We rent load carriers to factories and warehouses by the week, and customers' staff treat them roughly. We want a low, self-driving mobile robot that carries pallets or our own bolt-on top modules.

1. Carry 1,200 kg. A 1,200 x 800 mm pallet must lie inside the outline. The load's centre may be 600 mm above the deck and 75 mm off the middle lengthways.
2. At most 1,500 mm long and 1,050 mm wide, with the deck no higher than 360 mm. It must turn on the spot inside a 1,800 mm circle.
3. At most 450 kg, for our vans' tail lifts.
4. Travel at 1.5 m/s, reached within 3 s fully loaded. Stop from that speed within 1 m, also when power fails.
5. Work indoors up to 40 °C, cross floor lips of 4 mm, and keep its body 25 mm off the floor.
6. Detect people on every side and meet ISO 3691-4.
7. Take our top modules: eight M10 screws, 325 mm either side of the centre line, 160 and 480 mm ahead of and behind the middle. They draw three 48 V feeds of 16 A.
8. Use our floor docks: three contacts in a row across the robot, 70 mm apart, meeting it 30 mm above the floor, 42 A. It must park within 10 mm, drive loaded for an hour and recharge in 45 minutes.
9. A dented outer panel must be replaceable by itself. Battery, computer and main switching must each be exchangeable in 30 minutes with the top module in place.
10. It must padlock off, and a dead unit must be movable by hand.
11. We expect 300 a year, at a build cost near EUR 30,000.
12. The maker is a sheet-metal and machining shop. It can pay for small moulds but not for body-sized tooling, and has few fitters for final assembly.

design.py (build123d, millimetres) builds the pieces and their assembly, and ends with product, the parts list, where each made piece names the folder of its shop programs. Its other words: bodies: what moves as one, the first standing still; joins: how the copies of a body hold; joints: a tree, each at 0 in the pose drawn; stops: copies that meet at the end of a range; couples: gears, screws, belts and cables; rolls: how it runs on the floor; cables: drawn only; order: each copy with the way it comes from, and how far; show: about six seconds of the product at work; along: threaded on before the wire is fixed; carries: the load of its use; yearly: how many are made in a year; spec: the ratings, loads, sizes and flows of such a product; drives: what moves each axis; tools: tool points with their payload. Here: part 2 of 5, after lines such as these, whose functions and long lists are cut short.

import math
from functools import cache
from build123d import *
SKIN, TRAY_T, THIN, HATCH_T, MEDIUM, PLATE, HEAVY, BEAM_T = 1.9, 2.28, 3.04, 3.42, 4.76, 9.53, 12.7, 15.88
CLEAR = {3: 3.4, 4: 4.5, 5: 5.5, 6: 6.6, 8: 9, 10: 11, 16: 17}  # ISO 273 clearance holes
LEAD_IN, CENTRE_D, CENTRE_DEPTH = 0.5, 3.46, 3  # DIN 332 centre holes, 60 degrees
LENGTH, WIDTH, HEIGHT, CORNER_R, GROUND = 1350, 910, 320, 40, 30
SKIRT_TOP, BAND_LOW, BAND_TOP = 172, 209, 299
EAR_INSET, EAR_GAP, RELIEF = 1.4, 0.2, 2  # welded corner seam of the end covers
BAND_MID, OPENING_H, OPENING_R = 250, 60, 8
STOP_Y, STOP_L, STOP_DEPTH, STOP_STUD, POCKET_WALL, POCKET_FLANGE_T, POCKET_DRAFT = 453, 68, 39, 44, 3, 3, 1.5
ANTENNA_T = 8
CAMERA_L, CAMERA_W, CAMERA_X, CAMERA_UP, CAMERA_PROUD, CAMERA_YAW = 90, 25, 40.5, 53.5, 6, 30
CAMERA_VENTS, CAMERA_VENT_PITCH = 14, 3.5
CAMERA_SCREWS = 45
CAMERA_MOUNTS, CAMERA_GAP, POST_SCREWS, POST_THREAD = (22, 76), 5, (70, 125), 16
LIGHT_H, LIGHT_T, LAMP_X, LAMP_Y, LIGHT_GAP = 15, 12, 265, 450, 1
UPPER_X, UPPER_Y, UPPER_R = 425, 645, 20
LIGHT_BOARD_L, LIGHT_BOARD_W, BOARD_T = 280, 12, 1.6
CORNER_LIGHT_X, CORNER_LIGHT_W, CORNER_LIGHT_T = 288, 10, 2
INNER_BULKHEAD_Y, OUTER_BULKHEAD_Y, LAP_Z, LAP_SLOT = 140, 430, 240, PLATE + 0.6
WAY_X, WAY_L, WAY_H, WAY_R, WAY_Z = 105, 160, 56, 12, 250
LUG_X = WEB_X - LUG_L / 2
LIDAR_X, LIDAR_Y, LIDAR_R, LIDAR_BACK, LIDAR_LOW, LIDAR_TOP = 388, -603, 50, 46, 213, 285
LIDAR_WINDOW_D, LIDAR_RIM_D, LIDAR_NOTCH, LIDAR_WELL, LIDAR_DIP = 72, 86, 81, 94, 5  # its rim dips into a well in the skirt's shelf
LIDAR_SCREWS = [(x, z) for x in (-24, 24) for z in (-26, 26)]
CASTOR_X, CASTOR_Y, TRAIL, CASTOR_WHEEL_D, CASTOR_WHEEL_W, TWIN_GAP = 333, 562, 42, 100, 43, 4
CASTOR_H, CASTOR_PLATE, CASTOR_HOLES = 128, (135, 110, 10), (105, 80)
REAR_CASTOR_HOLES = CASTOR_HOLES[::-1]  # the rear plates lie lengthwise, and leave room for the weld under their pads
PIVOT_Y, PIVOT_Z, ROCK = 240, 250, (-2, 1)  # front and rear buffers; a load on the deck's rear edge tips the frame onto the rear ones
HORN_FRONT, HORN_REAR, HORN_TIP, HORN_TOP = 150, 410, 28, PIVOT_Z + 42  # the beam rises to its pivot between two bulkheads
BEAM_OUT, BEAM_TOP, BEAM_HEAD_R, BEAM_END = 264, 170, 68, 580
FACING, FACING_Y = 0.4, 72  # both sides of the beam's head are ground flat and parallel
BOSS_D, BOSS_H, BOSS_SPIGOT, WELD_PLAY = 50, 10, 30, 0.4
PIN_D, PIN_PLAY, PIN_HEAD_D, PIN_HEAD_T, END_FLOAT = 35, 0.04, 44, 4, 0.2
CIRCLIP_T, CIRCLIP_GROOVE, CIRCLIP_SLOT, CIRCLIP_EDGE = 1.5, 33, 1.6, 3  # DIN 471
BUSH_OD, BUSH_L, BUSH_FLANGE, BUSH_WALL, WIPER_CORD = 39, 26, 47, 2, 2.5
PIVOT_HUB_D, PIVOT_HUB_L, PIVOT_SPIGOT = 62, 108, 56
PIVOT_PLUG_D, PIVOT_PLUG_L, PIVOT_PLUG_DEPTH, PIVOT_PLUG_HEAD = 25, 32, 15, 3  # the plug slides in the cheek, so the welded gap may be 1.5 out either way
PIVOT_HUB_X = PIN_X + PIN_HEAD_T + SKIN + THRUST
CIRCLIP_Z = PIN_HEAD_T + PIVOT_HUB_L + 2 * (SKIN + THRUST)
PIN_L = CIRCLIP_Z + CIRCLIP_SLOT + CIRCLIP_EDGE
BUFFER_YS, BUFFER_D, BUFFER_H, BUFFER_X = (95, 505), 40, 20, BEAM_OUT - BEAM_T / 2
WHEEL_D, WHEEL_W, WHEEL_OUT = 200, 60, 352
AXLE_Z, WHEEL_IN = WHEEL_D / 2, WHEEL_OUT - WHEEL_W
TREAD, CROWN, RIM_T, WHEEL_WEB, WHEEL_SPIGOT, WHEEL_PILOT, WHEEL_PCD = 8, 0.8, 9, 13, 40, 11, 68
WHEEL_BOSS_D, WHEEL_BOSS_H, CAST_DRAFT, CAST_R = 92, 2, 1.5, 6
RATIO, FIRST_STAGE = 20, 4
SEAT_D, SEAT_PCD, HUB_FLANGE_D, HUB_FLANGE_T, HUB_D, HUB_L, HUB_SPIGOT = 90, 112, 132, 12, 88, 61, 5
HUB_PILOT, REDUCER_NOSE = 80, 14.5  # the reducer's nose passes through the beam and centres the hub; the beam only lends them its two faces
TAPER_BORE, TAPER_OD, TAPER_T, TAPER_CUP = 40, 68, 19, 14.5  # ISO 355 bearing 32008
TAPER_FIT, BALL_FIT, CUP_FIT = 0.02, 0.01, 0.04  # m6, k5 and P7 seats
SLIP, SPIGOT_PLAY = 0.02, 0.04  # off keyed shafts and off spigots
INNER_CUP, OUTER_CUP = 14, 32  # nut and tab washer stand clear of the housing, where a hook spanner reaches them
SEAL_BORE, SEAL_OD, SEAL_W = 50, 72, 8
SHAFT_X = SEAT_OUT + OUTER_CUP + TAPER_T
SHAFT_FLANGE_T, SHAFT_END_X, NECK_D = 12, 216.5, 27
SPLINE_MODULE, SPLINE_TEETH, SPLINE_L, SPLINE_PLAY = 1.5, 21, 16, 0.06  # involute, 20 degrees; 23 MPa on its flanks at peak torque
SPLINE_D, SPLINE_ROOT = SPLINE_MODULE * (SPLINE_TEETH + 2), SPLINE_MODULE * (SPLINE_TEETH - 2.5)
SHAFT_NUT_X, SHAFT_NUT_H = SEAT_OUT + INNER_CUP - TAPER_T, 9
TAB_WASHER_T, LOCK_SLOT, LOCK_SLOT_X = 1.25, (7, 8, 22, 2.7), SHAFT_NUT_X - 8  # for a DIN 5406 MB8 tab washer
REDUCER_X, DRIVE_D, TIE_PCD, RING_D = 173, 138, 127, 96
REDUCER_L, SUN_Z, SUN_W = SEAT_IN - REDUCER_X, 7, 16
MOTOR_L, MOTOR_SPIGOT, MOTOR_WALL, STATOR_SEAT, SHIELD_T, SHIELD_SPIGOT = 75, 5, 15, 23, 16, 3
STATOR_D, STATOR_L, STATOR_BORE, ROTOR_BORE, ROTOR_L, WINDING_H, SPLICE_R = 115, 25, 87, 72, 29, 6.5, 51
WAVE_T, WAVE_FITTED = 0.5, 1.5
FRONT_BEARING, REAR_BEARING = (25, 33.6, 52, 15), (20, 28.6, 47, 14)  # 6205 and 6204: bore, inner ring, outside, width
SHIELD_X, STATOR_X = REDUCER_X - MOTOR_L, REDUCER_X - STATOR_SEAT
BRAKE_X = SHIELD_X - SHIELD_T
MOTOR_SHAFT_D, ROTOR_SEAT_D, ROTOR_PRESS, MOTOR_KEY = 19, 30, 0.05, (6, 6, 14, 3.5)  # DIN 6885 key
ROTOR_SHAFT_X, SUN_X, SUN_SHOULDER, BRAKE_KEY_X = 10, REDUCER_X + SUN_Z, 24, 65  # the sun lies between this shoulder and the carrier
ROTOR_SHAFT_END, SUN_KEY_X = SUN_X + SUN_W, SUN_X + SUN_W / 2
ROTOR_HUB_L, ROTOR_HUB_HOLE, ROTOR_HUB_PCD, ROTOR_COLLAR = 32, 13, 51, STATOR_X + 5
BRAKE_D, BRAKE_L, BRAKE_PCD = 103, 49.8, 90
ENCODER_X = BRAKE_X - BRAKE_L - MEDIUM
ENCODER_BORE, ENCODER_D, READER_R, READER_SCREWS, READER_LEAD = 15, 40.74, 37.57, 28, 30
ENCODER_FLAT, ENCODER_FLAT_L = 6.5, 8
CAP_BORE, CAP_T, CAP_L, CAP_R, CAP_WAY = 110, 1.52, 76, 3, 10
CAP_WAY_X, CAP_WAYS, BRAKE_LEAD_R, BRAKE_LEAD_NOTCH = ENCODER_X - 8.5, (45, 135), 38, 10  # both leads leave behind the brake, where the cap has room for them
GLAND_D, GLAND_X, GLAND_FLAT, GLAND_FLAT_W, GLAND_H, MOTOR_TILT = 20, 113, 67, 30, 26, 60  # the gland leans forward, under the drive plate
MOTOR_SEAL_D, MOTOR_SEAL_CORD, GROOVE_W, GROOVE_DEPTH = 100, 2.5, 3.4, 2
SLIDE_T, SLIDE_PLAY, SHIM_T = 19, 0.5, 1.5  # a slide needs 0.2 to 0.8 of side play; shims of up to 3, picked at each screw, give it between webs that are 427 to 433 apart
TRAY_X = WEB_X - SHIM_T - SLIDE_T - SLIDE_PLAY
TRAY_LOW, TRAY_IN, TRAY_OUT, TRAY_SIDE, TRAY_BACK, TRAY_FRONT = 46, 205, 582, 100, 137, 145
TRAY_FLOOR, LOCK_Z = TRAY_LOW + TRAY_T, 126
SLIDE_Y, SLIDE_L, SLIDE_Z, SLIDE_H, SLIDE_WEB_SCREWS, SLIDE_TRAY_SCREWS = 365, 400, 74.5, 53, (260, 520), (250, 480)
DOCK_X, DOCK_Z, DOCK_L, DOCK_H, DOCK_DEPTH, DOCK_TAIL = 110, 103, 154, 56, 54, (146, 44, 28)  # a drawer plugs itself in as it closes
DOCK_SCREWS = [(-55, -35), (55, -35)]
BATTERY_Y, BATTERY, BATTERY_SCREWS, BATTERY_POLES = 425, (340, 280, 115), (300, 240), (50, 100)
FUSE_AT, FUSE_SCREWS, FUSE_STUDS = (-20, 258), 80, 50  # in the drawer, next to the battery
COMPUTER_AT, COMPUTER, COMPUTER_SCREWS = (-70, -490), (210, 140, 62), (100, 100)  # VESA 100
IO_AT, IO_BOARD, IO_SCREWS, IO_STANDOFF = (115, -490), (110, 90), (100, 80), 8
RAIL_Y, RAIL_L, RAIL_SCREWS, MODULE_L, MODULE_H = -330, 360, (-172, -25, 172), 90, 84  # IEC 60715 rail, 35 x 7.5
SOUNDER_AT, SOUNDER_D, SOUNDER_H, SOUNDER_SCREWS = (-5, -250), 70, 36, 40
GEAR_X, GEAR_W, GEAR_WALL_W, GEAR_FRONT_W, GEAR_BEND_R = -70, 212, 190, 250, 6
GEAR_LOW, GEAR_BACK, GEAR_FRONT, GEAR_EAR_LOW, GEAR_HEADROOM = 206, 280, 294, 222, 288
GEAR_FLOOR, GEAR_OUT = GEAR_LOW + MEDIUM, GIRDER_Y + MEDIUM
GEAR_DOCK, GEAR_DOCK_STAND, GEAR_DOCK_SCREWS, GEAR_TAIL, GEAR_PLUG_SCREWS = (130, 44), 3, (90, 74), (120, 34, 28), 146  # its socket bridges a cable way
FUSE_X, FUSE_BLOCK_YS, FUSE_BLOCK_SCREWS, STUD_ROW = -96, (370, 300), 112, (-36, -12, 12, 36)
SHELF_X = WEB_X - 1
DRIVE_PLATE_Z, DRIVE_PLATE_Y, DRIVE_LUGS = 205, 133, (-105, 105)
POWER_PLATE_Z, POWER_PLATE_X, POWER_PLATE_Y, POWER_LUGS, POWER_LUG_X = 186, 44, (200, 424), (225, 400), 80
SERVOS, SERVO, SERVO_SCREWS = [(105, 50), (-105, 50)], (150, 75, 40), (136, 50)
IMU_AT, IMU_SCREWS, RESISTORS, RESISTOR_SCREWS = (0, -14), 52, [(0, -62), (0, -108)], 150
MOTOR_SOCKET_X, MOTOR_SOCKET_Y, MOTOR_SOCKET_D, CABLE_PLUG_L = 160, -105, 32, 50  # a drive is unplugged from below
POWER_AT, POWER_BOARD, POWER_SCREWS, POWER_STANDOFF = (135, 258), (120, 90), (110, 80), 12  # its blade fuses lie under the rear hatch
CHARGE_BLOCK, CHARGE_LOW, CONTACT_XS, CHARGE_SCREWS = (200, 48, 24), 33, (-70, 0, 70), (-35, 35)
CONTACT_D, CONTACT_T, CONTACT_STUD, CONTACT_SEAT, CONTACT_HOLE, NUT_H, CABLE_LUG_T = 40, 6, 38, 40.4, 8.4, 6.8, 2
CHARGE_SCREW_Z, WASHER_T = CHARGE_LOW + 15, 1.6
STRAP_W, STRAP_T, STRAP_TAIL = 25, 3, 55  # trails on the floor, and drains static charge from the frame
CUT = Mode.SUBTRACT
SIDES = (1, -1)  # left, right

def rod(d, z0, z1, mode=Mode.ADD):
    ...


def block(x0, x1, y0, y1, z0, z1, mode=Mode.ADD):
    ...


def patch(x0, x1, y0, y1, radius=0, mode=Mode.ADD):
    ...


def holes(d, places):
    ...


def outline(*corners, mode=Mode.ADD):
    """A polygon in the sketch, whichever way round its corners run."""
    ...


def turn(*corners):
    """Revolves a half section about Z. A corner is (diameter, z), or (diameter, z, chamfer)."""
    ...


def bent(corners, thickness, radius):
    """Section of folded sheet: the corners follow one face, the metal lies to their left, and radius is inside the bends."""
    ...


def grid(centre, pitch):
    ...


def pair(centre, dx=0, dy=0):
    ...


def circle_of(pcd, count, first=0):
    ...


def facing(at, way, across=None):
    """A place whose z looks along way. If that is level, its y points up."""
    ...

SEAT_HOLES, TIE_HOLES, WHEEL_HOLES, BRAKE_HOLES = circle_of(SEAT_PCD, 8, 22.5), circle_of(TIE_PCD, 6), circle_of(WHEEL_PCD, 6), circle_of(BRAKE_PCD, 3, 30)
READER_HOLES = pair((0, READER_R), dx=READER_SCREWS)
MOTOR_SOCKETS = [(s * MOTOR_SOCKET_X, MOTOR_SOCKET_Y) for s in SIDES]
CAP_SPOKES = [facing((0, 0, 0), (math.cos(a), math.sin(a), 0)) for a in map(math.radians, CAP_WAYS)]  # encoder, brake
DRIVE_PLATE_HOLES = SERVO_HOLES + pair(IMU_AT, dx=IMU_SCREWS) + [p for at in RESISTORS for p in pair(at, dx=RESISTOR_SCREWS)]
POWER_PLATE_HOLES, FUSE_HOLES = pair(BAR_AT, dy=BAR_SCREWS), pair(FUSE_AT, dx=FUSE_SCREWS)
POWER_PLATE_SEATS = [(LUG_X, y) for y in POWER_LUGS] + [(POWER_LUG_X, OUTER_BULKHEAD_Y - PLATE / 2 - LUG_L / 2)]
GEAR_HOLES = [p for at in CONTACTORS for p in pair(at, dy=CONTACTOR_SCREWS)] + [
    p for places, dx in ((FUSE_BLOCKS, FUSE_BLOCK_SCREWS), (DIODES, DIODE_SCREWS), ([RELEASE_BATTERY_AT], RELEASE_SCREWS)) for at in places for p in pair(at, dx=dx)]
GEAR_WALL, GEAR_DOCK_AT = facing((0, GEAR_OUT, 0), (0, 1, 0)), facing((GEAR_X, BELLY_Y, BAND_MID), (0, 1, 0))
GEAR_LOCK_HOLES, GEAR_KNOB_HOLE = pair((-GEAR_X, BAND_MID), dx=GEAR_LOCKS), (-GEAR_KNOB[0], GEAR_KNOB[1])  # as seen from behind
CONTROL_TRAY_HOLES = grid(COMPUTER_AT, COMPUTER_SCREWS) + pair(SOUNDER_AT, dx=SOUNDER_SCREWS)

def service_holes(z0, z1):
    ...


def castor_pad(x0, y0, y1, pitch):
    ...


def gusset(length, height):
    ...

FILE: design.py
# ---------------------------------------------------------------- rockers
def beam_blank():
    with BuildPart() as beam:
        with BuildSketch() as plan:
            low = AXLE_Z - BEAM_HEAD_R
            horn = [(HORN_REAR, BEAM_TOP), (PIVOT_Y + HORN_TIP, HORN_TOP), (PIVOT_Y - HORN_TIP, HORN_TOP), (HORN_FRONT, BEAM_TOP)]
            outline((-BEAM_HEAD_R, BEAM_TOP), (-BEAM_HEAD_R, low), (45, low), (110, 62), (470, CASTOR_H - 16), (BEAM_END, CASTOR_H - 16), (BEAM_END, BEAM_TOP), *horn)
            for corner, radius in (((-BEAM_HEAD_R, low), BEAM_HEAD_R), ((-BEAM_HEAD_R, BEAM_TOP), 25), ((45, low), 60), ((110, 62), 60), ((470, CASTOR_H - 16), 100), ((BEAM_END, BEAM_TOP), 6), *[(c, 40) for c in horn]):
                fillet(plan.vertices().sort_by_distance(corner)[0], radius)
            holes(SEAT_D + 1, [(0, AXLE_Z)])
            holes(CLEAR[8], [(x, AXLE_Z + y) for x, y in SEAT_HOLES])
            holes(PIVOT_SPIGOT + WELD_PLAY, [(PIVOT_Y, PIVOT_Z)])
        extrude(amount=BEAM_T)
    return beam.part


def make_rocker_beam():
    with BuildPart() as beam:
        add(beam_blank())
        for z in (0, BEAM_T - FACING):
            block(-FACING_Y, FACING_Y, 0, HEIGHT, z, z + FACING, CUT)
    return beam.part


def make_pivot_hub():
    shoulder = BEAM_OUT - PIVOT_HUB_X
    with BuildPart() as hub:
        turn((BUSH_OD, 0, 1), (PIVOT_SPIGOT, 0, 1), (PIVOT_SPIGOT, shoulder), (PIVOT_HUB_D, shoulder), (PIVOT_HUB_D, PIVOT_HUB_L, 1), (BUSH_OD, PIVOT_HUB_L, 1))  # bore H7
    return hub.part


def make_rear_castor_pad():
    """Arc-welded to the beam with a fillet of 10 above, below and round its front edge."""
    return castor_pad(BEAM_OUT, -CASTOR_PLATE[0] / 2, CASTOR_PLATE[0] / 2, REAR_CASTOR_HOLES)


def make_rear_gusset():
    return gusset(96, 27)


def make_pivot_pin():
    """Its head and its circlip shut in the hub, bushes and washers on the bench. In the frame, a screw through it clamps it to the boss."""
    d, lip, floor = PIN_D - PIN_PLAY, CIRCLIP_Z + CIRCLIP_SLOT, PIN_L - PIVOT_PLUG_DEPTH
    with BuildPart() as pin:
        turn((CLEAR[16], 0), (PIN_HEAD_D, 0, 1), (PIN_HEAD_D, PIN_HEAD_T), (d, PIN_HEAD_T), (d, CIRCLIP_Z), (CIRCLIP_GROOVE, CIRCLIP_Z), (CIRCLIP_GROOVE, lip), (d, lip), (d, PIN_L, 1),
             (PIVOT_PLUG_D, PIN_L, 1), (PIVOT_PLUG_D, floor), (CLEAR[16], floor))
    return pin.part


def make_pivot_plug():
    d, head, neck = PIVOT_PLUG_D - SLIP, PIVOT_PLUG_D + 5, PIVOT_PLUG_L - PIVOT_PLUG_HEAD
    with BuildPart() as plug:
        turn((CLEAR[16], 0), (d, 0, 1), (d, neck), (head, neck), (head, PIVOT_PLUG_L, LEAD_IN), (CLEAR[16], PIVOT_PLUG_L))
    return plug.part


def make_thrust_washer():
    with BuildPart() as washer:
        rod(PIVOT_SPIGOT, 0, SKIN)
        rod(PIN_D + 0.5, 0, SKIN, CUT)
    return washer.part


# ---------------------------------------------------------------- drive but for the tyre
def keyway(key, shaft_d, z):
    width, height, length, depth = key
    with BuildSketch(Plane.XZ.offset(depth - shaft_d / 2)) as slot:
        with Locations((0, z)):
            SlotOverall(length, width, rotation=90)
    extrude(slot.sketch, -height, mode=CUT)


def spline(root_d, tip_d, play=0):
    """Section of the wheel shaft's teeth; play thickens them, for the bore that they slide into."""
    pitch, pressure = SPLINE_MODULE * SPLINE_TEETH / 2, math.radians(20)
    base = pitch * math.cos(pressure)

    def flank(radius, side):
        roll = math.acos(base / radius)
        half = (math.pi * SPLINE_MODULE / 4 + play / 2) / pitch + math.tan(pressure) - pressure - math.tan(roll) + roll
        return radius * math.cos(half), side * radius * math.sin(half)

    with BuildSketch() as tooth:
        with BuildLine():
            for side in SIDES:
                Line((0, 0), flank(base, side))
                ThreePointArc(*[flank(radius, side) for radius in (base, pitch, tip_d / 2)])
            Line(*[flank(tip_d / 2, side) for side in SIDES])
        make_face()
    with BuildSketch() as teeth:
        Circle(root_d / 2)
        with PolarLocations(0, SPLINE_TEETH):
            add(tooth.sketch)
    return teeth.sketch


def make_hub_housing():
    spigot, step, seat = HUB_PILOT - SPIGOT_PLAY, HUB_L - SEAL_W, TAPER_OD - CUP_FIT
    with BuildPart() as housing:
        turn((TAPER_OD + 2, -HUB_SPIGOT), (spigot, -HUB_SPIGOT, 1), (spigot, 0), (HUB_FLANGE_D, 0, LEAD_IN), (HUB_FLANGE_D, HUB_FLANGE_T, LEAD_IN), (HUB_D, HUB_FLANGE_T), (HUB_D, HUB_L, 1),
             (SEAL_OD, HUB_L, LEAD_IN), (SEAL_OD, step), (seat, step, LEAD_IN), (seat, OUTER_CUP), (TAPER_OD - 7, OUTER_CUP), (TAPER_OD - 7, INNER_CUP), (seat, INNER_CUP), (seat, 3 - HUB_SPIGOT))
        with Locations(*SEAT_HOLES):
            rod(CLEAR[8], 0, HUB_FLANGE_T, CUT)
    return housing.part


def make_wheel_shaft():
    end, nut, face = SHAFT_END_X - SHAFT_X, SHAFT_NUT_X - SHAFT_X, WHEEL_OUT - WHEEL_WEB - SHAFT_X
    neck, seat, spigot, thread = end + SPLINE_L, TAPER_BORE + TAPER_FIT, WHEEL_SPIGOT - SPIGOT_PLAY, nut - SHAFT_NUT_H - 2
    with BuildPart() as shaft:
        turn((0, end + CENTRE_DEPTH), (CENTRE_D, end), (SPLINE_D, end, 1), (SPLINE_D, neck), (NECK_D, neck), (NECK_D, thread),  # the hob runs out in the neck
             (TAPER_BORE, thread, 1.2), (TAPER_BORE, nut), (TAPER_BORE - 2.4, nut), (TAPER_BORE - 2.4, nut + 3), (seat, nut + 3, 0.3), (seat, 0),  # M40 x 1.5 and its relief
             (SEAL_BORE, 0, 1), (SEAL_BORE, face - SHAFT_FLANGE_T, 1), (HUB_D, face - SHAFT_FLANGE_T, LEAD_IN), (HUB_D, face, LEAD_IN), (spigot, face), (spigot, face + WHEEL_PILOT, 1), (0, face + WHEEL_PILOT))
        with Locations(*WHEEL_HOLES):
            rod(10, face - SHAFT_FLANGE_T, face, CUT)  # M10
        with BuildSketch(Plane.XY.offset(end)):
            Circle(SPLINE_D)
            add(spline(SPLINE_ROOT, SPLINE_D + 0.2), mode=CUT)
        extrude(amount=SPLINE_L, mode=CUT)
        keyway(LOCK_SLOT, TAPER_BORE, LOCK_SLOT_X - SHAFT_X)
    return shaft.part


def make_wheel_core():
    rim, web = WHEEL_D - 2 * TREAD, WHEEL_W - WHEEL_WEB
    mouth, floor = rim - 2 * RIM_T, web + WHEEL_BOSS_H
    root = mouth - 2 * floor * math.tan(math.radians(CAST_DRAFT))
    with BuildPart() as core:
        turn((mouth, 0), (rim, 0), (rim, WHEEL_W), (WHEEL_SPIGOT, WHEEL_W, 1), (WHEEL_SPIGOT, web, 1), (WHEEL_BOSS_D, web), (WHEEL_BOSS_D + 2 * WHEEL_BOSS_H, floor), (root, floor))
        fillet(core.edges().filter_by(GeomType.CIRCLE).filter_by(lambda e: abs(2 * e.radius - root) < 0.01), CAST_R)
        with Locations(*WHEEL_HOLES):
            rod(CLEAR[10], web, WHEEL_W, CUT)
    return core.part


def make_tyre():
    rim, edge = WHEEL_D - 2 * TREAD, WHEEL_D - 2 * CROWN
    with BuildPart() as tyre:
        turn((rim, 0), (edge, 0, 2), (WHEEL_D, WHEEL_W / 2), (edge, WHEEL_W, 2), (rim, WHEEL_W))
    return tyre.part


def make_motor_housing():
    spigot, seat, room = SEAT_D - SPIGOT_PLAY, STATOR_D + 0.05, STATOR_D - 4
    with BuildPart() as housing:
        turn((44, -MOTOR_SPIGOT, LEAD_IN), (spigot, -MOTOR_SPIGOT, 1), (spigot, 0), (DRIVE_D, 0, LEAD_IN), (DRIVE_D, MOTOR_L, LEAD_IN), (seat, MOTOR_L, 1), (seat, STATOR_SEAT), (room, STATOR_SEAT),
             (room, MOTOR_WALL), (FRONT_BEARING[2], MOTOR_WALL, LEAD_IN), (FRONT_BEARING[2], 0), (44, 0))
        with Locations(*TIE_HOLES):
            rod(CLEAR[5], 0, MOTOR_L, CUT)
        with BuildSketch():
            Circle((MOTOR_SEAL_D + MOTOR_SEAL_CORD + GROOVE_W) / 2)
            Circle((MOTOR_SEAL_D + MOTOR_SEAL_CORD - GROOVE_W) / 2, mode=CUT)
        extrude(amount=GROOVE_DEPTH, mode=CUT)
        block(-DRIVE_D / 4, DRIVE_D / 4, GLAND_FLAT, DRIVE_D, REDUCER_X - GLAND_X - GLAND_FLAT_W / 2, MOTOR_L, CUT)
        with Locations(facing((0, GLAND_FLAT, REDUCER_X - GLAND_X), (0, -1, 0))):
            rod(GLAND_D, 0, 14, CUT)  # M20 x 1.5
    return housing.part


def make_end_shield():
    bore, floor = REAR_BEARING[2], REAR_BEARING[3] + WAVE_FITTED - SHIELD_SPIGOT
    with BuildPart() as shield:
        turn((bore, -SHIELD_SPIGOT, LEAD_IN), (STATOR_D, -SHIELD_SPIGOT, LEAD_IN), (STATOR_D, 0), (DRIVE_D, 0, LEAD_IN), (DRIVE_D, SHIELD_T, LEAD_IN), (40, SHIELD_T, LEAD_IN), (40, floor), (bore, floor))
        with Locations(*TIE_HOLES):
            rod(CLEAR[5], 0, SHIELD_T, CUT)
        with Locations(*BRAKE_HOLES):
            rod(5, -SHIELD_SPIGOT, SHIELD_T, CUT)  # M5
    return shield.part


def make_rotor_shaft():
    rear, front, stub = SHIELD_X + SHIELD_SPIGOT, REDUCER_X - MOTOR_WALL, MOTOR_SHAFT_D - SLIP
    collar, rear_seat, front_seat = ROTOR_COLLAR, REAR_BEARING[0] + BALL_FIT, FRONT_BEARING[0] + BALL_FIT
    steps = [(ENCODER_BORE - SLIP, ROTOR_SHAFT_X, ENCODER_X), (stub, ENCODER_X, rear - REAR_BEARING[3]), (rear_seat, rear - REAR_BEARING[3], rear), (26, rear, collar - ROTOR_HUB_L), (ROTOR_SEAT_D, collar - ROTOR_HUB_L, collar)]
    with BuildPart() as shaft:
        turn((0, ROTOR_SHAFT_X + CENTRE_DEPTH), (CENTRE_D, ROTOR_SHAFT_X), *[corner for d, x0, x1 in steps for corner in ((d, x0, 0.3), (d, x1))], (33, collar), (33, front), (front_seat, front), (front_seat, REDUCER_X - 1),
             (SUN_SHOULDER, REDUCER_X), (SUN_SHOULDER, SUN_X, 0.3), (stub, SUN_X), (stub, ROTOR_SHAFT_END, LEAD_IN), (CENTRE_D, ROTOR_SHAFT_END), (0, ROTOR_SHAFT_END - CENTRE_DEPTH))
        for x in (BRAKE_KEY_X, SUN_KEY_X):
            keyway(MOTOR_KEY, MOTOR_SHAFT_D, x)
        block(-ENCODER_BORE, ENCODER_BORE, ENCODER_FLAT, ENCODER_BORE, ROTOR_SHAFT_X, ROTOR_SHAFT_X + ENCODER_FLAT_L, CUT)  # flat for the encoder's set screw
    return shaft.part


def make_rotor_hub():
    seat, bore = ROTOR_BORE - SPIGOT_PLAY, ROTOR_SEAT_D - ROTOR_PRESS
    with BuildPart() as hub:
        turn((bore, 0, LEAD_IN), (seat, 0, LEAD_IN), (seat, ROTOR_L), (ROTOR_BORE + 5, ROTOR_L), (ROTOR_BORE + 5, ROTOR_HUB_L, LEAD_IN), (bore, ROTOR_HUB_L, LEAD_IN))
        with Locations(*circle_of(ROTOR_HUB_PCD, 6)):
            rod(ROTOR_HUB_HOLE, 0, ROTOR_HUB_L, CUT)
    return hub.part


def make_encoder_plate():
    with BuildPart() as plate:
        with BuildSketch():
            Circle(BRAKE_D / 2 + 1)
            holes(ENCODER_D + 3, [(0, 0)])
            holes(CLEAR[5], BRAKE_HOLES)
            holes(3, READER_HOLES)  # M3
            with PolarLocations(BRAKE_LEAD_R + BRAKE_LEAD_NOTCH, 1, CAP_WAYS[1]):
                SlotCenterToCenter(2 * BRAKE_LEAD_NOTCH, BRAKE_LEAD_NOTCH, mode=CUT)  # the brake's lead stands clear in this notch
        extrude(amount=MEDIUM)
    return plate.part


def make_brake_cap():
    with BuildPart() as cap:
        with BuildSketch(Plane.XZ):
            add(bent([(0, CAP_L), (CAP_BORE / 2, CAP_L), (CAP_BORE / 2, 0), (DRIVE_D / 2, 0)], CAP_T, CAP_R - 1))
        revolve(axis=Axis.Z)
        with Locations(*TIE_HOLES):
            rod(CLEAR[5], 0, CAP_T, CUT)
        with Locations(*[Pos(0, 0, BRAKE_X - CAP_WAY_X) * spoke for spoke in CAP_SPOKES]):
            rod(CAP_WAY, CAP_BORE / 2 - 2, CAP_BORE / 2 + 3, CUT)
    return cap.part

# ---------------------------------------------------------------- drawers, equipment plates and boards
def drawer(end, plugs, floor_holes, front_holes=()):
    """An open tray that pulls out at that end; the ears of its front take the locking screws."""
    inset, near, far = 2 * TRAY_T + RELIEF, end * TRAY_IN, end * TRAY_OUT
    with BuildPart() as tray:
        with BuildSketch(Plane.YZ):
            add(bent([(near, TRAY_BACK), (near, TRAY_LOW), (far, TRAY_LOW), (far, TRAY_FRONT)][::end], TRAY_T, TRAY_T))
        extrude(amount=TRAY_X - inset, both=True)
        with BuildSketch(Plane.XZ.offset(-(near + far) / 2)):
            add(bent([(-TRAY_X, TRAY_SIDE), (-TRAY_X, TRAY_LOW), (TRAY_X, TRAY_LOW), (TRAY_X, TRAY_SIDE)], TRAY_T, TRAY_T))
        extrude(amount=(TRAY_OUT - TRAY_IN) / 2 - inset, both=True)
        block(-SHELF_X, SHELF_X, far, far - end * TRAY_T, LOCK_Z - 19, TRAY_FRONT)
        with BuildSketch(Plane.XZ.offset(-far)):
            with Locations(*pair((0, LOCK_Z - 8), dx=220)):
                SlotOverall(100, 28)  # grips
            for place in front_holes:
                with Locations(place):
                    Circle(CLEAR[4] / 2)
            with Locations(*pair((0, LOCK_Z), dx=2 * LUG_X)):
                Circle(CLEAR[5] / 2)
        extrude(amount=end * TRAY_T, mode=CUT)
        with Locations(*[facing((s * TRAY_X, end * y, SLIDE_Z), (-s, 0, 0)) for s in SIDES for y in SLIDE_TRAY_SCREWS]):
            rod(CLEAR[5], 0, TRAY_T, CUT)
        with Locations(*[facing((s * DOCK_X, near, DOCK_Z), (0, end, 0)) for s in plugs]):
            block(-DOCK_TAIL[0] / 2 - 0.5, DOCK_TAIL[0] / 2 + 0.5, -DOCK_TAIL[1] / 2 - 0.5, DOCK_TAIL[1] / 2 + 0.5, 0, TRAY_T, CUT)
            with Locations(*DOCK_SCREWS):
                rod(CLEAR[4], 0, TRAY_T, CUT)
        for d, places in floor_holes:
            with Locations(*places):
                rod(d, TRAY_LOW, TRAY_FLOOR, CUT)
    return tray.part


def make_battery_drawer():
    return drawer(1, SIDES[:1], [(CLEAR[6], grid((0, BATTERY_Y), BATTERY_SCREWS)), (CLEAR[4], FUSE_HOLES)])


def make_control_drawer():
    return drawer(-1, SIDES, [(CLEAR[4], CONTROL_TRAY_HOLES), (4.2, grid(IO_AT, IO_SCREWS)), (5.4, [(x, RAIL_Y) for x in RAIL_SCREWS])], [(0, z) for z in POST_SCREWS])


def make_switchgear_drawer():
    """A folded plate that slides on two angles, and pulls right out with the disconnect, the contactors and the fuses."""
    bend, (length, height, depth) = MEDIUM + GEAR_BEND_R + RELIEF, GEAR_TAIL
    with BuildPart() as tray:
        with BuildSketch(Plane.YZ.offset(GEAR_X)):
            add(bent([(TRAY_IN, GEAR_BACK), (TRAY_IN, GEAR_LOW), (GEAR_OUT, GEAR_LOW), (GEAR_OUT, GEAR_FRONT)], MEDIUM, GEAR_BEND_R))
        extrude(amount=GEAR_WALL_W / 2, both=True)
        with BuildSketch(Plane.XY.offset(GEAR_LOW)) as floor:
            patch(GEAR_X - GEAR_W / 2, GEAR_X + GEAR_W / 2, TRAY_IN + bend, GEAR_OUT - bend)
            chamfer(floor.vertices(), 5)  # leads it in between the guides
        extrude(amount=MEDIUM)
        with BuildSketch(Plane.XZ.offset(-GEAR_OUT)):
            patch(GEAR_X - GEAR_FRONT_W / 2, GEAR_X + GEAR_FRONT_W / 2, GEAR_EAR_LOW, GEAR_FRONT, 5)
        extrude(amount=MEDIUM)
        with Locations(*GEAR_HOLES):
            rod(4, GEAR_LOW, GEAR_FLOOR, CUT)  # M4
        with Locations(GEAR_WALL):
            service_holes(-MEDIUM, 0)
            for d, places in ((CLEAR[5] + 0.5, GEAR_LOCK_HOLES), (5, [GEAR_KNOB_HOLE])):  # M5 for the knob
                with Locations(*places):
                    rod(d, -MEDIUM, 0, CUT)
        with Locations(facing((GEAR_X, TRAY_IN, BAND_MID), (0, 1, 0))):
            block(-length / 2 - 0.5, length / 2 + 0.5, -height / 2 - 0.5, height / 2 + 0.5, 0, MEDIUM, CUT)
            with Locations(*pair((0, 0), dx=GEAR_PLUG_SCREWS)):
                rod(CLEAR[4], 0, MEDIUM, CUT)
    return tray.part


def make_drive_plate():
    with BuildPart() as plate:
        with BuildSketch():
            RectangleRounded(2 * SHELF_X, 2 * DRIVE_PLATE_Y, 6)
            holes(MOTOR_SOCKET_D + 0.3, MOTOR_SOCKETS)
            holes(CLEAR[5], [(s * LUG_X, y) for s in SIDES for y in DRIVE_LUGS])
            holes(4, DRIVE_PLATE_HOLES)  # M4
        extrude(amount=MEDIUM)
    return plate.part


def make_power_plate():
    with BuildPart() as plate:
        with BuildSketch():
            patch(POWER_PLATE_X, SHELF_X, *POWER_PLATE_Y, 6)
            holes(CLEAR[5], POWER_PLATE_SEATS)
            holes(4, POWER_PLATE_HOLES)  # M4
            holes(4.2, grid(POWER_AT, POWER_SCREWS))
        extrude(amount=MEDIUM)
    return plate.part


def make_charging_block():
    length, width, height = CHARGE_BLOCK
    with BuildPart() as body:
        block(-length / 2, length / 2, -width / 2, width / 2, 0, height)
        with Locations(*[(x, 0) for x in CONTACT_XS]):
            rod(CONTACT_SEAT, 0, GROUND + CONTACT_T - CHARGE_LOW, CUT)
            rod(CONTACT_HOLE, 0, height, CUT)
        with Locations(*[facing((x, -width / 2, CHARGE_SCREW_Z - CHARGE_LOW), (0, 1, 0)) for x in CHARGE_SCREWS]):
            rod(CLEAR[6], 0, width, CUT)
    return body.part


def make_charging_contact():
    with BuildPart() as contact:
        turn((0, 0), (CONTACT_D, 0, 2), (CONTACT_D, CONTACT_T, LEAD_IN), (8, CONTACT_T), (8, CONTACT_T + CONTACT_STUD, 0.8), (0, CONTACT_T + CONTACT_STUD))  # M8
    return contact.part


def board(size, screws=None):
    with BuildPart() as laminate:
        with BuildSketch():
            Rectangle(*size)
            if screws:
                holes(3.2, grid((0, 0), screws))
        extrude(amount=BOARD_T)
    return laminate.part


def make_light_board():
    return board((LIGHT_BOARD_L, LIGHT_BOARD_W))


def make_io_board():
    return board(IO_BOARD, IO_SCREWS)


def make_power_board():
    return board(POWER_BOARD, POWER_SCREWS)


# ---------------------------------------------------------------- bought fasteners and fittings
def hexagon(across_flats, z0, z1, mode=Mode.ADD):
    with BuildSketch(Plane.XY.offset(z0)) as flats:
        RegularPolygon(across_flats / 2, 6, major_radius=False)
    extrude(flats.sketch, z1 - z0, mode=mode)


@cache
def cap_screw(d, length):  # ISO 4762
    head, key = {3: (5.5, 2.5), 4: (7, 3), 5: (8.5, 4), 6: (10, 5), 8: (13, 6), 10: (16, 8), 16: (24, 14)}[d]
    with BuildPart() as screw:
        turn((0, -length), (d, -length, 0.1 * d), (d, 0), (head, 0), (head, d, 0.1 * d), (0, d))
        hexagon(key, 0.45 * d, d, CUT)
    return screw.part


@cache
def button_screw(d, length):  # ISO 7380
    head, key = {3: (5.7, 2), 4: (7.6, 2.5), 5: (9.5, 3), 6: (10.5, 4)}[d]
    with BuildPart() as screw:
        with BuildSketch(Plane.XZ):
            with BuildLine():
                Polyline((0.42 * d, 0.55 * d), (0, 0.55 * d), (0, -length), (0.4 * d, -length), (d / 2, 0.1 * d - length), (d / 2, 0), (head / 2, 0), (head / 2, 0.08 * d))
                RadiusArc((head / 2, 0.08 * d), (0.42 * d, 0.55 * d), -d)
            make_face()
        revolve(axis=Axis.Z)
        hexagon(key, 0.15 * d, d, CUT)
    return screw.part


def make_castor_screw():  # ISO 4017 M10 x 20
    with BuildPart() as screw:
        turn((0, -20), (10, -20, 0.6), (10, 0), (0, 0))
        hexagon(16, 0, 6.4)
    return screw.part


def countersunk_screw(d, length):  # ISO 10642
    with BuildPart() as screw:
        turn((0, -length), (d, -length, 0.1 * d), (d, -0.62 * d), (2.24 * d, 0), (0, 0))
        hexagon({4: 2.5, 10: 6}[d], -0.4 * d, 0, CUT)
    return screw.part


def set_screw(d, length):  # ISO 4026
    with BuildPart() as screw:
        turn((0, -length), (d, -length, 0.6), (d, 0), (0, 0))
        hexagon(d / 2, -0.4 * length, 0, CUT)
    return screw.part


def nut(d, across_flats, height, flange=0, base=0):
    with BuildPart() as body:
        hexagon(across_flats, base, base + height)
        if flange:
            rod(flange, 0, 0.8)
        rod(d, base, base + height, CUT)
    return body.part


def sleeve(outside, bore, z0, z1):
    with BuildPart() as body:
        rod(outside, z0, z1)
        rod(bore, z0, z1, CUT)
    return body.part


def weld_stud(length):  # ISO 13918 PT, M4
    with BuildPart() as stud:
        turn((0, 0), (5.5, 0), (5.5, 1, 0.25), (4, 1), (4, length, 0.4), (0, length))
    return stud.part


def make_clinch_nut():
    with BuildPart() as body:
        turn((4, -0.9), (5.4, -0.9), (5.4, 0), (7.9, 0), (7.9, 2), (4, 2))
    return body.part


def dowel(d, length):  # ISO 2338
    with BuildPart() as pin:
        turn((0, 0), (d, 0, d / 10), (d, length, d / 10), (0, length))
    return pin.part


def make_slide_shim():
    """Drops over its screw, between rail and web."""
    with BuildPart() as shim:
        with BuildSketch():
            patch(-15, 15, -15, 20, 2)
            patch(-5, 5, 0, 40, 2)
            with Locations((0, -10)):
                SlotCenterToCenter(20, CLEAR[5], rotation=90, mode=CUT)
        extrude(amount=SHIM_T)
    return shim.part


def make_drawer_knob():
    with BuildPart() as knob:
        turn((0, -6), (5, -6, 0.5), (5, 0), (12, 0), (12, 16), (25, 20), (25, 28, 2), (0, 28))
    return knob.part


def make_circlip():  # DIN 471, 35 x 1.5
    inner, lug = CIRCLIP_GROOVE / 2, 5.6
    with BuildPart() as ring:
        with BuildSketch():
            with Locations((0, 0.8)):
                Circle(inner + 3.1)
            patch(-7.5, 7.5, -inner - lug, 0)
            Circle(inner + lug, mode=Mode.INTERSECT)
            Circle(inner, mode=CUT)
            patch(-2.5, 2.5, -CIRCLIP_GROOVE, 0, mode=CUT)
            holes(2.5, pair((0, -19), dx=10))
        extrude(amount=CIRCLIP_T)
    return ring.part


def parallel_key(key):  # DIN 6885 A
    width, height, length, depth = key
    with BuildPart() as body:
        with BuildSketch():
            SlotOverall(length, width)
        extrude(amount=height)
        chamfer(body.edges().group_by(Axis.Z)[0] + body.edges().group_by(Axis.Z)[-1], width / 20)
    return body.part


def o_ring(bore, cord):
    with BuildPart() as ring:
        Torus((bore + cord) / 2, cord / 2)
    return ring.part


def grommet(hole, bore, panel, lip):
    with BuildPart() as ring:
        turn((bore, 2), (hole + 4, 2, 0.6), (hole + 4, 0), (hole, 0), (hole, -panel), (hole + lip, -panel), (hole + lip, -panel - 2, 0.6), (bore, -panel - 2))
    return ring.part


def make_bulkhead_grommet():
    with BuildPart() as liner:
        for grow, top, bottom in ((3, 2, 0), (0, 0, -PLATE), (0.8, -PLATE, -PLATE - 2)):
            with BuildSketch(Plane.XY.offset(bottom)):
                RectangleRounded(WAY_L + 2 * grow, WAY_H + 2 * grow, WAY_R + grow)
                RectangleRounded(WAY_L - 4, WAY_H - 4, WAY_R - 2, mode=CUT)
            extrude(amount=top - bottom)
    return liner.part


def make_cable_gland():  # M20 x 1.5
    with BuildPart() as gland:
        turn((0, -8), (GLAND_D, -8, 0.7), (GLAND_D, 0), (21, 0), (21, 6.5), (24, 6.5), (24, 19), (16, GLAND_H), (0, GLAND_H))
        hexagon(25, 0, 5.5)
        rod(13.5, -8, GLAND_H, CUT)
    return gland.part


def make_static_strap():
    wall = INNER_BULKHEAD_Y - PLATE / 2
    with BuildPart() as strap:
        with BuildSketch(Plane.YZ):
            add(bent([(wall - STRAP_T, CHARGE_SCREW_Z + STRAP_W / 2), (wall - STRAP_T, 0), (wall + STRAP_TAIL, 0)], STRAP_T, 20))
        extrude(amount=STRAP_W / 2, both=True)
        with Locations(facing((0, wall, CHARGE_SCREW_Z), (0, -1, 0))):
            rod(CLEAR[6], 0, STRAP_T, CUT)
    return strap.part


# ---------------------------------------------------------------- bought running gear
def make_pivot_bush():
    with BuildPart() as bush:
        turn((PIN_D, BUSH_WALL - BUSH_L), (BUSH_OD, BUSH_WALL - BUSH_L, 0.6), (BUSH_OD, 0), (BUSH_FLANGE, 0), (BUSH_FLANGE, BUSH_WALL), (PIN_D, BUSH_WALL, 1))
    return bush.part


def make_buffer():
    with BuildPart() as buffer:
        turn((0, -BUFFER_H), (BUFFER_D - 8, -BUFFER_H, 2), (BUFFER_D, -3), (BUFFER_D, 0), (8, 0), (8, 12, 0.8), (0, 12))
    return buffer.part


def make_castor_plate():
    length, width, thickness = CASTOR_PLATE
    with BuildPart() as plate:
        with BuildSketch(Plane.XY.offset(CASTOR_H)):
            RectangleRounded(length, width, 12)
            holes(CLEAR[10], grid((0, 0), CASTOR_HOLES))
        extrude(amount=-thickness)
        rod(96, 112, CASTOR_H - thickness)  # upper race
        turn((0, 103), (44, 103), (44, 106), (30, 106), (30, 112), (0, 112))  # king pin and its head
    return plate.part


def make_castor_fork():
    inside, axle = TWIN_GAP / 2 + CASTOR_WHEEL_W + 0.5, CASTOR_WHEEL_D / 2
    outside = inside + 6
    with BuildPart() as fork:
        with BuildSketch(Plane.XY.offset(102)):
            Circle(outside)
            patch(-outside, outside, -TRAIL - 16, 0)
        extrude(amount=6)
        rod(92, 108, 112)  # lower race
        rod(30.1, 102, 112, CUT)
        rod(45, 102, 106.05, CUT)
        for side in SIDES:
            with BuildSketch(Plane.YZ.offset(side * inside)):
                outline((-TRAIL - 16, 102), (-TRAIL - 16, axle), (-TRAIL + 13, axle - 9), (0, 88), (0, 102))
                with Locations((-TRAIL, axle)):
                    Circle(16)
            extrude(amount=side * 6)
        with Locations(facing((0, -TRAIL, axle), (1, 0, 0))):
            rod(20, -outside, outside)
            rod(26, -outside - 5, -outside)
            rod(26, outside, outside + 5)
    return fork.part


def make_castor_wheel():
    half = CASTOR_WHEEL_W / 2
    with BuildPart() as wheel:
        turn((20.1, -half), (47, -half), (52, 5 - half), (70, 5 - half), (74, -half), (80, -half), (80, half), (74, half), (70, half - 5), (52, half - 5), (47, half), (20.1, half))
    return wheel.part


def make_castor_tyre():
    with BuildPart() as tyre:
        Cylinder(CASTOR_WHEEL_D / 2, CASTOR_WHEEL_W)
        fillet(tyre.edges().filter_by(GeomType.CIRCLE), 3)
        Cylinder(40, CASTOR_WHEEL_W, mode=CUT)
    return tyre.part


def make_taper_cup():
    with BuildPart() as cup:
        turn((56.5, 0), (TAPER_OD, 0, 1), (TAPER_OD, TAPER_CUP), (63.6, TAPER_CUP))
    return cup.part


def make_taper_cone():
    lean, rollers = 12.36, 22
    with BuildPart() as cone:
        turn((TAPER_BORE, 0, 0.5), (46.5, 0), (46.5, 2.5), (45, 2.5), (50, 15.4), (54.5, 15.4), (54.5, TAPER_T), (TAPER_BORE, TAPER_T, 1))
        with Locations(*[Rot(0, 0, 360 * k / rollers) * Pos(26.95, 0, 8.9) * Rot(0, lean, 0) for k in range(rollers)]):
            Cone(3.13, 3.47, 12.9)
    return cone.part


def make_shaft_seal():
    with BuildPart() as seal:
        turn((SEAL_BORE + 3.5, 0), (SEAL_OD, 0, 0.7), (SEAL_OD, SEAL_W, 0.7), (SEAL_OD - 6, SEAL_W), (SEAL_OD - 6, 2.2), (SEAL_BORE + 5, 2.2), (SEAL_BORE + 5, 7.5), (SEAL_BORE + 3.5, 7.5), (SEAL_BORE, 5.8), (SEAL_BORE + 3.3, 2.2), (SEAL_BORE, 0.6))
    return seal.part


def make_shaft_nut():  # DIN 981 KM8
    with BuildPart() as body:
        turn((TAPER_BORE, 0), (50, 0), (58, 2.3), (58, SHAFT_NUT_H), (TAPER_BORE, SHAFT_NUT_H))
        with Locations((0, 0, SHAFT_NUT_H / 2)), PolarLocations(29, 4):
            Box(5, 6, SHAFT_NUT_H, mode=CUT)
    return body.part


def make_tab_washer():  # DIN 5406 MB8
    with BuildPart() as washer:
        with BuildSketch():
            Circle(50 / 2)
            with PolarLocations(27.5, 12, 360 / 13, 360 * 12 / 13):
                Rectangle(7, 5.5)
            patch(24, 28, -2.75, 2.75)
            holes(TAPER_BORE + 0.1, [(0, 0)])
            patch(-3, 3, 17.6, 22)
        extrude(amount=TAB_WASHER_T)
        block(28 - TAB_WASHER_T, 28, -2.75, 2.75, 0, 7)  # bent into the nut once the bearings are set
    return washer.part


def bearing_ring(bearing, inner):
    bore, middle, outside, width = bearing
    with BuildPart() as ring:
        if inner:
            turn((bore, 0, 1), (middle, 0), (middle, width), (bore, width, 1))
        else:
            turn((middle + 0.1, 0.5), (outside - 7, 0.5), (outside - 7, 0), (outside, 0, 1), (outside, width, 1), (outside - 7, width), (outside - 7, width - 0.5), (middle + 0.1, width - 0.5))
    return ring.part


def make_wave_washer():
    """Drawn as it sits, with three crests against the bearing and three against the shield."""
    outside = REAR_BEARING[2] - 0.6
    with BuildPart() as washer:
        rod(outside, (WAVE_FITTED - WAVE_T) / 2, (WAVE_FITTED + WAVE_T) / 2)
        for first, z in ((0, WAVE_T), (60, WAVE_FITTED - WAVE_T)):
            with Locations((0, 0, z)), PolarLocations(outside / 2 - 2, 3, first):
                Box(3, 8, 2 * WAVE_T)
        rod(outside - 6, 0, WAVE_FITTED, CUT)
    return washer.part


def keyed_bore(d, key, z0, z1):
    width, height, length, depth = key
    rod(d, z0, z1, CUT)
    block(-width / 2, width / 2, 0, d / 2 + height - depth + 0.3, z0, z1, CUT)


def make_reducer_ring():
    nose = REDUCER_L + REDUCER_NOSE
    with BuildPart() as ring:
        turn((SEAT_D, 0, LEAD_IN), (DRIVE_D, 0, LEAD_IN), (DRIVE_D, REDUCER_L, LEAD_IN), (SEAT_D, REDUCER_L), (SEAT_D, nose, 1), (HUB_PILOT, nose, LEAD_IN), (HUB_PILOT, nose - HUB_SPIGOT), (66, nose - HUB_SPIGOT),
             (66, REDUCER_L - 1.5), (56.1, REDUCER_L - 1.5), (56.1, 52.2), (RING_D, 52.2), (RING_D, 6.5), (SEAT_D, 6.5))
        with Locations(*TIE_HOLES):
            rod(5, 0, 12, CUT)
        with Locations(*SEAT_HOLES):
            rod(8, REDUCER_L - 18, REDUCER_L, CUT)
    return ring.part


def make_reducer_sun():
    with BuildPart() as sun:
        outside = RING_D / (FIRST_STAGE - 1)
        turn((MOTOR_SHAFT_D, SUN_Z, 0.8), (outside, SUN_Z), (outside, SUN_Z + SUN_W), (MOTOR_SHAFT_D, SUN_Z + SUN_W))
        keyed_bore(MOTOR_SHAFT_D, MOTOR_KEY, SUN_Z, SUN_Z + SUN_W)
    return sun.part


def planets(sun_d, z0, z1, pin_end):
    with PolarLocations((RING_D + sun_d) / 4, 3):
        rod((RING_D - sun_d) / 2 - 0.1, z0, z1)
        rod(12, z0, pin_end)


def make_reducer_carrier():
    with BuildPart() as carrier:
        planets(RING_D / (FIRST_STAGE - 1), 7, 22, 24)
        rod(RING_D - 0.2, 23.2, 27.5)
        rod(RING_D / (RATIO / FIRST_STAGE - 1), 27.5, 42.8)  # sun of the second stage
    return carrier.part


def make_reducer_output():
    with BuildPart() as output:
        planets(RING_D / (RATIO / FIRST_STAGE - 1), 27.7, 42, 44)
        rod(RING_D - 6, 43, 52)
        rod(56, 52, REDUCER_L - 1.5)
        rod(SPLINE_D + 2, 44 + SPLINE_L, REDUCER_L, CUT)
        with BuildSketch(Plane.XY.offset(43)):
            add(spline(SPLINE_ROOT + SPLINE_MODULE / 2, SPLINE_D + SPLINE_MODULE / 2, SPLINE_PLAY))
        extrude(amount=SPLINE_L + 1, mode=CUT)
    return output.part


def make_stator():
    with BuildPart() as stack:
        turn((STATOR_BORE, 0), (STATOR_D, 0, LEAD_IN), (STATOR_D, STATOR_L), (STATOR_BORE, STATOR_L))
        with Locations((0, 0, STATOR_L / 2)), PolarLocations(STATOR_BORE / 2, 24):
            Box(2.4, 1.2, STATOR_L, mode=CUT)  # slot mouths
    return stack.part


def make_windings():
    outer, inner = STATOR_D - 5.6, STATOR_BORE + 2.6
    with BuildPart() as coils:
        for root, tip in ((0, -WINDING_H), (STATOR_L, STATOR_L + WINDING_H)):
            turn((inner, root), (outer, root), (outer, tip, 2), (inner, tip, 2))
        with Locations((0, 0, -WINDING_H), (0, 0, STATOR_L + WINDING_H)), PolarLocations((outer + inner) / 4, 24):
            Box(12, 1.3, 1.5 * WINDING_H, mode=CUT)  # between the coils
        block(-8, 8, inner / 2 + 1, SPLICE_R, STATOR_L + 1, STATOR_X - GLAND_X + 8)  # potted splice of the leads, under the gland
    return coils.part


def make_rotor():
    outside = STATOR_BORE - 1.2
    with BuildPart() as rotor:
        turn((ROTOR_BORE, 0, LEAD_IN), (outside, 0), (outside, ROTOR_L), (ROTOR_BORE, ROTOR_L, LEAD_IN))
        with Locations((0, 0, ROTOR_L / 2)), PolarLocations(outside / 2, 28):
            Box(7, 0.5, ROTOR_L, mode=CUT)  # between the magnets
    return rotor.part


def make_brake_body():
    with BuildPart() as body:
        rod(BRAKE_D, 0, 7)  # friction flange
        rod(BRAKE_D - 1, 14.1, 20.2)  # armature
        turn((0, 20.2), (BRAKE_D, 20.2), (BRAKE_D, BRAKE_L, 1), (0, BRAKE_L))  # coil and springs
        rod(31, 0, BRAKE_L, CUT)
        with Locations(*BRAKE_HOLES):
            rod(9, 7, 15)
            rod(5.3, 0, BRAKE_L, CUT)
    return body.part


def make_brake_disc():
    with BuildPart() as disc:
        rod(BRAKE_PCD - 11, 7.15, 13.95)  # released, between flange and armature
        rod(30, 7.15, 27)
        keyed_bore(MOTOR_SHAFT_D, MOTOR_KEY, 7, 27)
    return disc.part


def make_encoder_ring():
    with BuildPart() as ring:
        turn((ENCODER_BORE, 0, LEAD_IN), (ENCODER_D, 0), (ENCODER_D, 10), (27, 10), (27, 18, LEAD_IN), (ENCODER_BORE, 18))
        with Locations(facing((0, 0, 14), (0, 1, 0))):
            rod(4, 0, 14, CUT)  # M4
    return ring.part


def make_encoder_reader():
    face = ENCODER_D / 2 + 0.2
    with BuildPart() as reader:
        with BuildSketch():
            patch(face, face + 25, -17.5, 17.5, 1.5)
        extrude(amount=10)
        with Locations(*pair((READER_R, 0), dy=READER_SCREWS)):
            rod(CLEAR[3], 0, 10, CUT)
            rod(5.8, 6.8, 10, CUT)
        with Locations(facing((READER_LEAD, -17.5, 5), (0, -1, 0))):  # the lead leaves sideways
            rod(7, 0, 4)
    return reader.part


# ---------------------------------------------------------------- bought sensors and controls
def make_lidar_body():
    with BuildPart() as body:
        with BuildSketch(Plane.XY.offset(LIDAR_LOW)) as plan:
            Circle(LIDAR_R)
            patch(-LIDAR_R, LIDAR_R, 0, LIDAR_R)
            patch(-LIDAR_R, LIDAR_R, LIDAR_BACK, LIDAR_R, mode=CUT)
            fillet(plan.vertices().group_by(Axis.Y)[-1], 6)
        extrude(amount=LIDAR_TOP - LIDAR_LOW)
        with Locations(facing((0, LIDAR_BACK, BAND_MID), (0, 1, 0))):
            rod(18, 0, 20)  # system plug
            with Locations(*LIDAR_SCREWS):
                rod(5, -10, 0, CUT)
    return body.part


def make_lidar_window():
    low, rim, foot = SKIRT_TOP - LIDAR_DIP, SKIRT_TOP + 2, LIDAR_RIM_D / 2 - 2
    with BuildPart() as hood:
        with BuildSketch(Plane.XZ):
            with BuildLine():
                Polyline((LIDAR_WINDOW_D / 2, LIDAR_LOW), (0, LIDAR_LOW), (0, low), (LIDAR_RIM_D / 2, low), (LIDAR_RIM_D / 2, rim - 1), (LIDAR_RIM_D / 2 - 1, rim), (foot, rim))
                TangentArc((foot, rim), (LIDAR_WINDOW_D / 2, LIDAR_LOW), tangent=(0, 1))
            make_face()
        revolve(axis=Axis.Z)
    return hood.part


def make_camera_body():
    with BuildPart() as body:
        with BuildSketch():
            SlotOverall(CAMERA_L, CAMERA_W, rotation=90)
        extrude(amount=-CAMERA_W)
        fillet(body.edges().group_by(Axis.Z)[-1], 2.5)
        with BuildSketch():
            SlotOverall(CAMERA_L - 8, CAMERA_W - 8, rotation=90)
        extrude(amount=-1.5, mode=CUT)
        with Locations((0, 0, -CAMERA_W / 2)), GridLocations(CAMERA_W, CAMERA_VENT_PITCH, 2, CAMERA_VENTS):
            Box(2, 1.5, 6, mode=CUT)  # a row of vents in each flank
        with Locations(*pair((0, 0), dy=CAMERA_SCREWS)):
            rod(3, -CAMERA_W, 6 - CAMERA_W, CUT)
    return body.part


def make_camera_glass():
    with BuildPart() as glass:
        with BuildSketch():
            SlotOverall(CAMERA_L - 8, CAMERA_W - 8, rotation=90)
        extrude(amount=-1.5)
        for y, d in ((32, 10), (11, 15), (-18, 10), (-33, 8)):  # imager, projector, imager, colour lens
            with Locations((0, y)):
                rod(d, -0.8, 0, CUT)
                rod(d / 2, -0.8, -0.2)
    return glass.part


def make_docking_camera():
    with BuildPart() as camera:
        turn((0, -22), (16, -22), (16, 0), (24, 0), (24, 11, 1), (17, 11), (17, 31, 1), (12, 31), (11, 30), (0, 30.6))
    return camera.part


def make_stop_body():
    with BuildPart() as body:
        turn((0, -13), (22, -13), (22, 0), (29.5, 0), (29.5, 11, 1), (18.3, 11), (18.3, 5), (0, 5))
    return body.part


def make_stop_head():
    with BuildPart() as head:
        rod(40, STOP_DEPTH - 19, STOP_DEPTH)
        fillet(head.edges().group_by(Axis.Z)[-1], 8)
        fillet(head.edges().group_by(Axis.Z)[0], 1.5)
        rod(18.2, 10, STOP_DEPTH - 19)
    return head.part


def make_stop_contacts():
    with BuildPart() as contacts:
        block(-14.5, 14.5, -14.5, 14.5, -19, -13)
        for side in SIDES:
            block(side * 0.15, side * 9.85, -19, 19, -47, -19)
    return contacts.part


def push_button(tags):
    with BuildPart() as button:
        turn((0, -30), (20, -30), (20, -16), (22, -16), (22, 0), (25, 0), (25, 2.2, 0.8), (19.4, 2.2), (19.4, 1.7), (17, 1.7), (17, 2.5, 0.25), (0, 2.5))
        with PolarLocations(7, tags, 90):
            block(-0.25, 0.25, -1.4, 1.4, -37, -30)
    return button.part


def make_antenna():
    with BuildPart() as antenna:
        with BuildSketch():
            RectangleRounded(80, 30, 4)
        extrude(amount=-ANTENNA_T)
    return antenna.part


def socket(d):
    """A keyed panel socket with its flange in front."""
    with BuildPart() as shell:
        turn((0, -20), (d - 3, -20), (d - 3, -14), (d, -14), (d, 0), (d + 6, 0), (d + 6, 3, LEAD_IN), (d, 3), (d, 16, LEAD_IN), (d - 4, 16), (d - 4, 6), (0, 6))
        block(-1, 1, d / 2 - 3.5, d / 2 - 1, 6, 16)
    return shell.part


def cable_plug(d):
    """Its coupling ring screws onto the socket of that size."""
    with BuildPart() as shell:
        turn((d, 4, LEAD_IN), (d + 6, 4, LEAD_IN), (d + 6, 24), (d + 2, 26), (d + 2, CABLE_PLUG_L, 1), (0, CABLE_PLUG_L), (0, 16), (d, 16))
    return shell.part


def make_corner_light():
    """A flexible strip, stuck round a corner of the upper frame."""
    x, y = UPPER_X + CORNER_LIGHT_T, UPPER_Y + CORNER_LIGHT_T
    with BuildPart() as strip:
        with BuildSketch():
            add(bent([(x, LAMP_Y), (x, y), (CORNER_LIGHT_X, y)], CORNER_LIGHT_T, UPPER_R))
        extrude(amount=CORNER_LIGHT_W / 2, both=True)
    return strip.part


# ---------------------------------------------------------------- bought power and control gear
def foot(length, width, screws, thickness=3):
    with BuildSketch() as plan:
        RectangleRounded(length, width, 4)
        holes(CLEAR[4], screws)
    extrude(plan.sketch, thickness)


def studs(places, z0, z1):
    """Terminal studs, each under its insulating boot."""
    with Locations(*places):
        rod(16, z0, z1 - 6)
        rod(13, z0, z1)


def make_battery():
    length, width, height = BATTERY
    with BuildPart() as pack:
        with BuildSketch():
            RectangleRounded(length, width, 8)
        extrude(amount=height)
        chamfer(pack.edges().group_by(Axis.Z)[-1], 2)
        block(-160, -95, -width / 2 - 26, -width / 2, 50, 74)  # keyed power plug, angled, with room to pull it
        block(130, 150, -width / 2 - 14, -width / 2, 52, 72)  # management plug
        with Locations(*grid((0, 0), BATTERY_SCREWS)):
            rod(6, 0, 12, CUT)
    return pack.part


def make_computer():
    length, width, height = COMPUTER
    with BuildPart() as case:
        block(-length / 2, length / 2, -width / 2, width / 2, 0, height)
        with Locations((0, 0, height)), GridLocations(10, 0, 20, 1):
            Box(6, width - 44, 30, mode=CUT)  # cooling fins between two rows of sockets
        with Locations(*grid((0, 0), COMPUTER_SCREWS)):
            rod(4, 0, 9, CUT)
    return case.part

def make_rail():
    with BuildPart() as rail:
        with BuildSketch(Plane.YZ):
            outline(*[(s * y, z) for s in SIDES for y, z in [(13.5, 0), (13.5, 6.5), (17.5, 6.5), (17.5, 7.5), (12.5, 7.5), (12.5, 1)][::s]])
        extrude(amount=RAIL_L / 2, both=True)
        with Locations(*[(x, 0) for x in RAIL_SCREWS]):
            rod(CLEAR[4], 0, 1, CUT)
    return rail.part


def rail_module(width):
    with BuildPart() as case:
        block(-width / 2, width / 2, -MODULE_L / 2, MODULE_L / 2, 4, MODULE_H - 10)
        block(-width / 2, width / 2, -22.5, 22.5, MODULE_H - 10, MODULE_H)
        block(-width / 2, width / 2, -17.5, 17.5, 6.5, 7.5, CUT)  # clips over the rail's lips
        block(-width / 2, width / 2, -17, 17, 4, 6.5, CUT)
        for end in SIDES:
            block(3 - width / 2, width / 2 - 3, end * 29, end * 41, MODULE_H - 10, MODULE_H - 2)  # plug-in terminals
    return case.part


def make_sounder():
    with BuildPart() as horn:
        turn((0, 0), (SOUNDER_D, 0), (SOUNDER_D, SOUNDER_H, 2), (SOUNDER_D - 20, SOUNDER_H), (16, SOUNDER_H - 12), (0, SOUNDER_H - 8))
        with Locations(*pair((0, 0), dx=SOUNDER_SCREWS)):
            rod(4, 0, 9, CUT)
    return horn.part


def make_slide_outer():
    with BuildPart() as rail:
        block(-SLIDE_L / 2, SLIDE_L / 2, -SLIDE_H / 2, SLIDE_H / 2, 0, 15)
        block(-SLIDE_L / 2, SLIDE_L / 2, -SLIDE_H / 2 + 3, SLIDE_H / 2 - 3, 6, 15, CUT)
        for y in SLIDE_WEB_SCREWS:
            with Locations(*pair((0, 0), dx=2 * (y - SLIDE_Y))):
                rod(5, 0, 6, CUT)
    return rail.part


def make_slide_inner():
    with BuildPart() as rail:
        block(-SLIDE_L / 2, SLIDE_L / 2, -SLIDE_H / 2 + 3, SLIDE_H / 2 - 3, 8, 14)
        block(-SLIDE_L / 2, SLIDE_L / 2, -12, 12, 14, SLIDE_T)
        with Locations(*[(y - SLIDE_Y, 0) for y in SLIDE_TRAY_SCREWS]):
            rod(5, 8, SLIDE_T, CUT)
    return rail.part


def make_servo_drive():
    length, width, height = SERVO
    with BuildPart() as drive:
        foot(length, width, grid((0, 0), SERVO_SCREWS))
        block(-60, 60, -width / 2, width / 2, 3, height)
        block(-54, 54, -27, -13, height, height + 6)  # motor, brake and encoder plugs
        block(-52, 52, -width / 2 - 6, width / 2 + 6, 20, 36)  # control plugs in front, supply and bus behind
    return drive.part


def make_inertial_unit():
    with BuildPart() as unit:
        foot(IMU_SCREWS + 12, 36, pair((0, 0), dx=IMU_SCREWS))
        block(-19, 19, -18, 18, 3, 20)
    return unit.part


def make_braking_resistor():
    with BuildPart() as resistor:
        foot(RESISTOR_SCREWS + 14, 40, pair((0, 0), dx=RESISTOR_SCREWS))
        block(-67, 67, -20, 20, 3, 20)
        with Locations((0, 0, 20)), GridLocations(0, 7, 1, 5):
            Box(110, 3, 6, mode=CUT)
    return resistor.part


def make_main_fuse():
    with BuildPart() as holder:
        block(-48, 48, -16, 16, 0, 18)
        block(-15, 15, -13, 13, 18, 30)  # cover
        studs(pair((0, 0), dx=FUSE_STUDS), 18, 34)
        with Locations(*pair((0, 0), dx=FUSE_SCREWS)):
            rod(4, 0, 9, CUT)
    return holder.part


def make_fuse_block():
    with BuildPart() as holder:
        foot(FUSE_BLOCK_SCREWS + 12, 44, pair((0, 0), dx=FUSE_BLOCK_SCREWS))
        block(-50, 50, -22, 22, 3, 30)  # the fuses lie under its lid
        studs([(0, 11)] + [(x, -11) for x in STUD_ROW], 30, 42)
    return holder.part
